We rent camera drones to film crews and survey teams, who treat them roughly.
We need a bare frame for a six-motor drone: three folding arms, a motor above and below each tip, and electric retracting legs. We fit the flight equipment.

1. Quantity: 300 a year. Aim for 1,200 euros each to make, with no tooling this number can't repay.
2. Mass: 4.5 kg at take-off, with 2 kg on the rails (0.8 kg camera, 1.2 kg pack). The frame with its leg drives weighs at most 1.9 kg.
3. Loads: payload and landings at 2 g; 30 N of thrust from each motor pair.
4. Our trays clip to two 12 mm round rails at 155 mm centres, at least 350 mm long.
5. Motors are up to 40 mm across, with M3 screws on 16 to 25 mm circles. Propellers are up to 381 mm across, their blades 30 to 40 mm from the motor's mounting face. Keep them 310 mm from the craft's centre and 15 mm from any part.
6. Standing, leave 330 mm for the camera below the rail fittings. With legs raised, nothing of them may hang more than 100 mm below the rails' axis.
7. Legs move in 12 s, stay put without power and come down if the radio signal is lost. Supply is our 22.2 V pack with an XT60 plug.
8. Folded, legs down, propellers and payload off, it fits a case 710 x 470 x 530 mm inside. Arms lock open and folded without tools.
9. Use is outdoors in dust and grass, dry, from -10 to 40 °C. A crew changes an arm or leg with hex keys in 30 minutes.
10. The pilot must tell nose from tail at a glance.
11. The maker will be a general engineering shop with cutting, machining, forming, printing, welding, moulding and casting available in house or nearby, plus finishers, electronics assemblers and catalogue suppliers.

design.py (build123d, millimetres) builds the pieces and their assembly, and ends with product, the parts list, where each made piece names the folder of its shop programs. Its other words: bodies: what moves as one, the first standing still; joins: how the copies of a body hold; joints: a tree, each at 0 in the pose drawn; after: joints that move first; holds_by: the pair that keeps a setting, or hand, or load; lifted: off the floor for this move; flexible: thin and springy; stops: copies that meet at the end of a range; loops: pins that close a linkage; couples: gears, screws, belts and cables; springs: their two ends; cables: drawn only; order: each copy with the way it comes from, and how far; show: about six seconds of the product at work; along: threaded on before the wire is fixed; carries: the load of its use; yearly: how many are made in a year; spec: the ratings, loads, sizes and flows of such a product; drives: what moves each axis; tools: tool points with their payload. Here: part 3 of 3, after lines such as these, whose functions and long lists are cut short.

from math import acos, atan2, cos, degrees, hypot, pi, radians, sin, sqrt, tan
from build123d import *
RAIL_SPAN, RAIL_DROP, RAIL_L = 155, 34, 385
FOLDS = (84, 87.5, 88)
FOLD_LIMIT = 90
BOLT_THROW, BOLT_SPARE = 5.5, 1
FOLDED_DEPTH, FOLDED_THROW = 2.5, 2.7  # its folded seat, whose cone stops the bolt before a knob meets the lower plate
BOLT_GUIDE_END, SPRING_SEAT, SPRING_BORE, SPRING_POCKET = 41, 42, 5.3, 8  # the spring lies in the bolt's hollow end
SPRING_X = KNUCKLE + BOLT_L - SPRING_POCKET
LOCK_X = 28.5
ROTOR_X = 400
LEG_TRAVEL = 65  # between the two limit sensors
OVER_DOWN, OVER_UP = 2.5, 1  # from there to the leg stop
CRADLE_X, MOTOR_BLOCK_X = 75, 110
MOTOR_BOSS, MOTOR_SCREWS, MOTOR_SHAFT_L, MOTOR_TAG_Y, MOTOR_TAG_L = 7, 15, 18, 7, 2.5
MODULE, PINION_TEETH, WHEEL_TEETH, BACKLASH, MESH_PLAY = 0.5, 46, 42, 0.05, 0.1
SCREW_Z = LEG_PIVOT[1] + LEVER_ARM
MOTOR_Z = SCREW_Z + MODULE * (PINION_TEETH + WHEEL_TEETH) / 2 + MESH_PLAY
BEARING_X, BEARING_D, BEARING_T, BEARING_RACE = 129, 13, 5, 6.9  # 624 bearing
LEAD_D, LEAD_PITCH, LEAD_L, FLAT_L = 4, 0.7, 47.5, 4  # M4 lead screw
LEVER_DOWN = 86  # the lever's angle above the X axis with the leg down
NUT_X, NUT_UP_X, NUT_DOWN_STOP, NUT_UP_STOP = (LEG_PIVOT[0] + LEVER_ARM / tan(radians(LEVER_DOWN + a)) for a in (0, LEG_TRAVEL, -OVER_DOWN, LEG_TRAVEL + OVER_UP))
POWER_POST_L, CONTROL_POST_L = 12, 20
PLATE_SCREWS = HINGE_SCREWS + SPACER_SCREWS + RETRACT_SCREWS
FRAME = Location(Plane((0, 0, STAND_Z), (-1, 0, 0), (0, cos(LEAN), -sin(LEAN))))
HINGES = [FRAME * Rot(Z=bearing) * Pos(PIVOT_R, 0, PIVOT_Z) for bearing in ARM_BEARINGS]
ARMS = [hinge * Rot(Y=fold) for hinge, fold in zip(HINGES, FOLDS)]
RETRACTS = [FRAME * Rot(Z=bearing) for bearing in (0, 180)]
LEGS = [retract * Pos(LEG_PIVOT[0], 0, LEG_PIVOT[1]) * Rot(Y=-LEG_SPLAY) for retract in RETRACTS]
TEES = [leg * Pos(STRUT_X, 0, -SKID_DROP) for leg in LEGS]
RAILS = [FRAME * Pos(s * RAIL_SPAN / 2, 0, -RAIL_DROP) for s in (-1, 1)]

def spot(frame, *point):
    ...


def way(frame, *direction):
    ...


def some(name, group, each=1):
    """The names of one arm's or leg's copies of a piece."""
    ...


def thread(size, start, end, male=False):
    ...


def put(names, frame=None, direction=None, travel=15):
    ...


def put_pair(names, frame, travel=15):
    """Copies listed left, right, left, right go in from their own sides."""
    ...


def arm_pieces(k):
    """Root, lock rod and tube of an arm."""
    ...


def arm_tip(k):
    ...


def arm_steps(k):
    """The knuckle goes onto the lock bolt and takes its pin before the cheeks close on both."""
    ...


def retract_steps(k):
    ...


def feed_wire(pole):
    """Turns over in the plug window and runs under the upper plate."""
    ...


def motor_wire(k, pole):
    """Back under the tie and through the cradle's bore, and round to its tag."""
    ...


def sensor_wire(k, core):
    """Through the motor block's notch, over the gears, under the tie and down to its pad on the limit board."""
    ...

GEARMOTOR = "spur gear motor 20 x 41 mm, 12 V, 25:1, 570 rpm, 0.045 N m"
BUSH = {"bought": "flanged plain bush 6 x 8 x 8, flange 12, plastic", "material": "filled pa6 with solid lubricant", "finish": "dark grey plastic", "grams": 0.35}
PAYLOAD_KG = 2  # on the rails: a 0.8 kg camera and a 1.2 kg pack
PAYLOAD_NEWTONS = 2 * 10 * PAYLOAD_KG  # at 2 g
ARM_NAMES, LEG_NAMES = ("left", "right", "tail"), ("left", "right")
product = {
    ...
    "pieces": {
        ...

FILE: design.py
        **{name: {"bought": "BEARING 624"} for name in ("Bearing inner ring", "Bearing outer ring")},
        "Hinge bush": BUSH,
        "Leg bush": BUSH,
        "Tip bush": {**BUSH, "bought": "plain sleeve bush 3 x 4.5 x 3, plastic", "grams": 0.04},
        "Battery socket": {"bought": "XT60 battery socket, male pins, board mount, 60 A", "material": "PA6", "finish": "yellow plastic", "grams": 3.5},
        "Lead socket": {"bought": "JST B2B-XH-A socket, 2 poles, 3 A", "material": "PA6", "finish": "white plastic", "grams": 0.3},
        "Lead plug": {"bought": "JST XHP-2 plug with crimp contacts, 3 A", "material": "PA6", "finish": "white plastic", "grams": 0.2},
        "Retract socket": {"bought": "JST B6B-XH-A socket, 6 poles, 3 A", "material": "PA6", "finish": "white plastic", "grams": 0.7},
        "Retract plug": {"bought": "JST XHP-6 plug with crimp contacts, 3 A", "material": "PA6", "finish": "white plastic", "grams": 0.6},
        **{name: {"bought": f"aluminium round spacer M3 x {length}, threaded, outside 6", "material": "aluminium", "finish": "#1c1c1e anodised", "grams": grams,
                  "threads": [thread(3, (0, 0, 0), (0, 0, length))]} for name, length, grams in (("Power board post", POWER_POST_L, 0.72), ("Board post", CONTROL_POST_L, 1.2))},
        "Gearmotor": {"bought": GEARMOTOR, "material": "steel", "finish": "zinc steel", "grams": 41,
                      "threads": [thread(2.5, (0, s * MOTOR_SCREWS / 2, 0), (0, s * MOTOR_SCREWS / 2, -4)) for s in (-1, 1)]},
        "Gearmotor shaft": {"bought": GEARMOTOR, "material": "steel", "finish": "steel", "grams": 3},
    },
    "bodies": {
        "frame": ["Lower plate-1"],
        **{f"{name} arm": [*arm_pieces(k)[::2], *arm_tip(k), *some("Hinge cheek", k, 2), *some("Cheek screw", k, 4), *some("Cheek dowel", k, 4), *some("Hinge pin", k), *some("Root pin", k),
                           *some("Hinge spring", k, 2), *some("Hinge washer", k, 2), *some("Hinge pin screw", k, 2), *some("Lock spring", k)] for k, name in enumerate(ARM_NAMES)},
        **{f"{name} bolt": [*some("Lock bolt", k), arm_pieces(k)[1], *some("Lock knob", k, 2)] for k, name in enumerate(ARM_NAMES)},
        **{f"{name} leg": [*some("Leg socket", k), *some("Leg bush", k, 2), *some("Socket clamp screw", k), *some("Strut", k), *some("Skid tee", k),
                           *some("Strut pin", k, 2), *some("Tee clamp screw", k, 2), *some("Skid", k), *some("Skid cap", k, 2)] for k, name in enumerate(LEG_NAMES)},
        **{f"{name} nut": [*some("Drive nut", k), *some("Nut magnet", k)] for k, name in enumerate(LEG_NAMES)},
        **{f"{name} spindle": [*some("Lead screw", k), *some("Screw wheel", k), *some("Wheel set screw", k), *some("Bearing inner ring", k), *some("Thrust bearing shaft washer", k)]
           for k, name in enumerate(LEG_NAMES)},
        **{f"{name} rotor": [*some("Gearmotor shaft", k), *some("Motor pinion", k), *some("Pinion set screw", k)] for k, name in enumerate(LEG_NAMES)},
    },
    "joins": [
        *[[*arm_pieces(k)[::2], "glue"] for k in range(3)],
        *[[f"{name}-{n}", f"Arm tube-{n}", "glue"] for name in ("Arm collar", "Arm motor mount") for n in (1, 2)],
        ["Tail motor mount-1", "Tail tube-1", "clamp"],
        ["Tail mount pin-1", "Tail motor mount-1", "press"],
        *[[copy, arm_pieces(k)[0], "press"] for k in range(3) for copy in some("Cheek dowel", k, 4) + some("Root pin", k)],
        *[[copy, f"{host}-{k + 1}", "press"] for k in range(2) for copy, host in zip(some("Housing dowel", k, 8), ["Motor block"] * 4 + ["Bearing block"] * 4)],
        *[[copy, f"{host}-{k + 1}", "press"] for k in range(2) for copy, host in zip(some("Strut pin", k, 2), ("Leg socket", "Skid tee"))],
        *[[f"{name}-{n}", f"{host}-{n}", "press"] for name, host in (("Bearing inner ring", "Lead screw"), ("Tip bush", "Nut guide")) for n in (1, 2)],
        *[[f"Nut magnet-{n}", f"Drive nut-{n}", "glue"] for n in (1, 2)],
        *[[f"Lead tie-{n}", f"Gearmotor-{n}", "tie"] for n in (1, 2)],
        *[[f"Sensor tie-{n}", f"Retract cheek-{2 * n}", "tie"] for n in (1, 2)],
        # Caps and grommets are rubber, stretched over their tubes
        *[[copy, f"{host}-{k + 1}", "press"] for piece, host, count in (("Hinge bush", "Hinge block", 3), ("Leg bush", "Leg socket", 2),
                                                                        ("Rail cap", "Rail", 2), ("Skid cap", "Skid", 2), ("Rail grommet", "Rail", 2))
          for k in range(count) for copy in some(piece, k, 2)],
        *[[f"{name}-{n}", f"Strut-{n}", "clamp"] for name in ("Leg socket", "Skid tee") for n in (1, 2)],
        *[[f"Skid-{n}", f"Skid tee-{n}", "glue"] for n in (1, 2)],
        *[[copy, "Power board-1", "solder"] for copy in ("Battery socket-1", "Lead socket-1")],
        *[[copy, "Retract board-1", "solder"] for copy in ("Lead socket-2", *some("Retract socket", 0, 2))],
        *[[f"{name} plug-{n}", f"{name} socket-{n}", "press"] for name in ("Lead", "Retract") for n in (1, 2)],  # a keyed plug with a friction latch, pulled by hand
    ],
    "joints": [
        *[{"name": f"{name} fold", "type": "hinge", "on": "frame", "moves": f"{name} arm", "at": spot(HINGES[k], 0, 0, 0), "axis": way(HINGES[k], 0, 1, 0),
           "range": [-FOLDS[k], FOLD_LIMIT - FOLDS[k]], "holds_by": [f"Hinge cheek-{2 * k + 1}", f"Hinge bush-{2 * k + 1}"], "lifted": True} for k, name in enumerate(ARM_NAMES)],
        *[{"name": f"{name} lock", "type": "slide", "on": f"{name} arm", "moves": f"{name} bolt", "at": spot(ARMS[k], LOCK_X, 0, 0), "axis": way(ARMS[k], 1, 0, 0),
           "range": [-BOLT_THROW, BOLT_SPARE], "after": {f"{name} fold": -FOLDS[k]}, "lifted": True} for k, name in enumerate(ARM_NAMES)],
        *[joint for name, unit, leg in zip(LEG_NAMES, RETRACTS, LEGS) for joint in (
            {"name": f"{name} retract", "type": "hinge", "on": "frame", "moves": f"{name} leg", "at": spot(leg, 0, 0, 0), "axis": way(leg, 0, -1, 0), "range": [-OVER_DOWN, LEG_TRAVEL + OVER_UP], "lifted": True},
            {"name": f"{name} nut", "type": "slide", "on": "frame", "moves": f"{name} nut", "at": spot(unit, NUT_X, 0, SCREW_Z), "axis": way(unit, -1, 0, 0), "range": [NUT_X - NUT_DOWN_STOP, NUT_X - NUT_UP_STOP]},
            {"name": f"{name} screw", "type": "hinge", "on": "frame", "moves": f"{name} spindle", "at": spot(unit, BEARING_X + BEARING_T / 2, 0, SCREW_Z), "axis": way(unit, 1, 0, 0)},
            {"name": f"{name} motor", "type": "hinge", "on": "frame", "moves": f"{name} rotor", "at": spot(unit, MOTOR_BLOCK_X, 0, MOTOR_Z), "axis": way(unit, 1, 0, 0)})],
    ],
    "stops": [
        *[{"joint": f"{name} fold", "at": angle - FOLDS[k], "between": [arm_pieces(k)[0], f"{stop}-{k + 1}"]}
          for k, name in enumerate(ARM_NAMES) for angle, stop in ((0, "Stop screw"), (FOLD_LIMIT, "Hinge block"))],
        *[{"joint": f"{name} lock", "at": at, "between": arm_pieces(k)[:2]} for k, name in enumerate(ARM_NAMES) for at in (-BOLT_THROW, BOLT_SPARE)],
        *[{"joint": f"{name} retract", "at": at, "between": [f"Leg socket-{k + 1}", f"Leg stop-{k + 1}"]} for k, name in enumerate(LEG_NAMES) for at in (-OVER_DOWN, LEG_TRAVEL + OVER_UP)],
    ],
    "loops": [{"between": [f"{name} leg", f"{name} nut"], "type": "slot", "at": spot(unit, NUT_X, 0, SCREW_Z), "axis": way(unit, 0, 1, 0),
               "along": way(unit, cos(radians(LEVER_DOWN)), 0, sin(radians(LEVER_DOWN)))} for name, unit in zip(LEG_NAMES, RETRACTS)],
    # The motor turns the screw, and the screw pushes the nut and the leg; the train is listed from the leg backward
    "couples": [couple for k, name in enumerate(LEG_NAMES) for couple in (
        {"follows": f"{name} screw", "drive": f"{name} nut", "ratio": 360 / LEAD_PITCH, "between": [f"Lead screw-{k + 1}", f"Drive nut-{k + 1}"]},
        {"follows": f"{name} motor", "drive": f"{name} screw", "ratio": -WHEEL_TEETH / PINION_TEETH, "between": [f"Motor pinion-{k + 1}", f"Screw wheel-{k + 1}"]})],
    "springs": [{"copy": f"Lock spring-{k + 1}", "from": [f"{name} bolt", spot(ARMS[k], SPRING_X, 0, 0)], "to": [f"{name} arm", spot(ARMS[k], SPRING_SEAT, 0, 0)]}
                for k, name in enumerate(ARM_NAMES)],
    # The lead screw locks itself; there is no separate brake
    "drives": [{"joint": f"{name} retract", "by": [f"Gearmotor-{k + 1}", f"Gearmotor shaft-{k + 1}"], "rated": 1.5, "peak": 2, "speed": 13, "brake": True} for k, name in enumerate(LEG_NAMES)],
    "tools": [{"on": "Rail-1", "at": spot(FRAME, 0, 0, -RAIL_DROP), "payload_kg": PAYLOAD_KG}],
    # Rails: 22.2 V, 60 A from the owner's six-cell pack, through the power board's XT60 to six XT30 outlets for the speed controllers, unfused as on all multirotors;
    #   12 V, 1.5 A from the power board's fused step-down converter to the retract board, by the feed pair;
    #   5 V, 50 mA from the retract board's regulator for its microcontroller and the four Hall switches.
    # Each gearmotor: one DRV8870 bridge on the retract board, limited to 0.6 A, by poles 1 and 2 of its leg's plug; its shunt tells a blocked leg.
    # Each limit board: 5 V, ground, and the up and down Hall switches to two inputs, by poles 3 to 6 of the same plug.
    # The radio channel plugs into the retract board's header. Unplugging the pack stops all.
    # The microcontroller slows each motor after 4 s, or creeps all the way when it has lost the leg's place;
    #   it brakes at each limit, short of the leg stop, and lowers the legs when the signal is lost.
    "cables": [*[feed_wire(pole) for pole in (0, 1)], *[motor_wire(k, pole) for k in (0, 1) for pole in (0, 1)], *[sensor_wire(k, core) for k in (0, 1) for core in range(4)]],

    "order": [
        *[step for k in range(3) for step in arm_steps(k)],
        *[step for k in range(2) for step in retract_steps(k)],
        {"group": "power", "steps": [put("Power board-1"), put(["Battery socket-1", "Lead socket-1"], FRAME, (0, 0, 1)), put("Lead plug-1", FRAME, (0, 0, 1))]},
        {"group": "control", "steps": [put("Retract board-1"), put(["Lead socket-2", *some("Retract socket", 0, 2)], FRAME, (0, 0, 1)), put("Lead plug-2", FRAME, (0, 0, 1))]},
        {"group": "deck", "steps": [
            put("Upper plate-1"), put(some("Power board post", 0, 4) + some("Board post", 0, 4), FRAME, (0, 0, -1)), put(some("Post screw", 0, 8), FRAME, (0, 0, 1)),
            *[put(board, FRAME, (0, 0, -1), 25) for board in ("@power", "@control")], put(some("Board screw", 0, 8), FRAME, (0, 0, -1))]},
        put("Lower plate-1"),
        put(some("Rail hanger", 0, 4), FRAME, (0, 0, -1)), put(some("Hanger screw", 0, 8), FRAME, (0, 0, 1)),
        put(some("Plate spacer", 0, 3), FRAME, (0, 0, 1)), put(some("Lower plate screw", 2, 3), FRAME, (0, 0, -1)),
        *[step for k in range(2) for step in (put(f"@retract {k + 1}", RETRACTS[k], (1, 0, 0), 70), put([f"Lower plate screw-{10 + 4 * k + i}" for i in range(4)], FRAME, (0, 0, -1)))],
        *[step for k in range(3) for step in (put(f"@arm {k + 1}", HINGES[k], (1, 0, 0), 50), put(some("Lower plate screw", k, 2), FRAME, (0, 0, -1)))],
        put("Centre tower-1", FRAME, (0, 0, 1), 55), put("@deck", FRAME, (0, 0, 1), 40), put(some("Upper plate screw", 0, len(PLATE_SCREWS)), FRAME, (0, 0, 1)),
        put(some("Retract plug", 0, 2), FRAME, (0, 0, 1), 25),
        put(some("Rail grommet", 0, 4), FRAME, (0, 1, 0)), put(some("Rail", 0, 2), FRAME, (0, 1, 0), RAIL_L), *put_pair(some("Rail cap", 0, 4), FRAME, 20),
    ],
    "show": [
        {"move": {f"{name} fold": FOLD_LIMIT - fold for name, fold in zip(ARM_NAMES, FOLDS)}, "seconds": 0.3},
        *[{"move": {f"{name} lock": throw for name in ARM_NAMES}, "seconds": 0.3} for throw in (-FOLDED_THROW, 0)],
        {"move": {f"{name} fold": -fold for name, fold in zip(ARM_NAMES, FOLDS)}, "seconds": 1.5},
        {"move": {f"{name} lock": -BOLT_THROW for name in ARM_NAMES}, "seconds": 0.3},
        {"move": {f"{name} retract": LEG_TRAVEL for name in LEG_NAMES}, "seconds": 1.8},
        {"move": {f"{name} retract": 0 for name in LEG_NAMES}, "seconds": 1.8},
    ],
    "carries": [{"on": ["Rail-1", "Rail-2"], "newtons": PAYLOAD_NEWTONS}],
    # Loads: each leg takes half of a 4.5 kg aircraft that lands at 2 g; each rail half of the payload; each hinge its rotor pair's 30 N of full thrust.
    "spec": {"grams": 1750, "volts": 22.2,
             "loads": [{"on": f"Skid tee-{k + 1}", "newtons": 45, "way": way(FRAME, 0, 0, 1), "at": spot(place, 0, 0, 0)} for k, place in enumerate(TEES)]
             + [{"on": f"Rail-{k + 1}", "newtons": PAYLOAD_NEWTONS / 2, "way": way(FRAME, 0, 0, -1), "at": spot(place, 0, 0, 0)} for k, place in enumerate(RAILS)]
             + [{"joint": f"{name} fold", "newton_metres": 30 * ROTOR_X / 1000} for name in ARM_NAMES]},
}
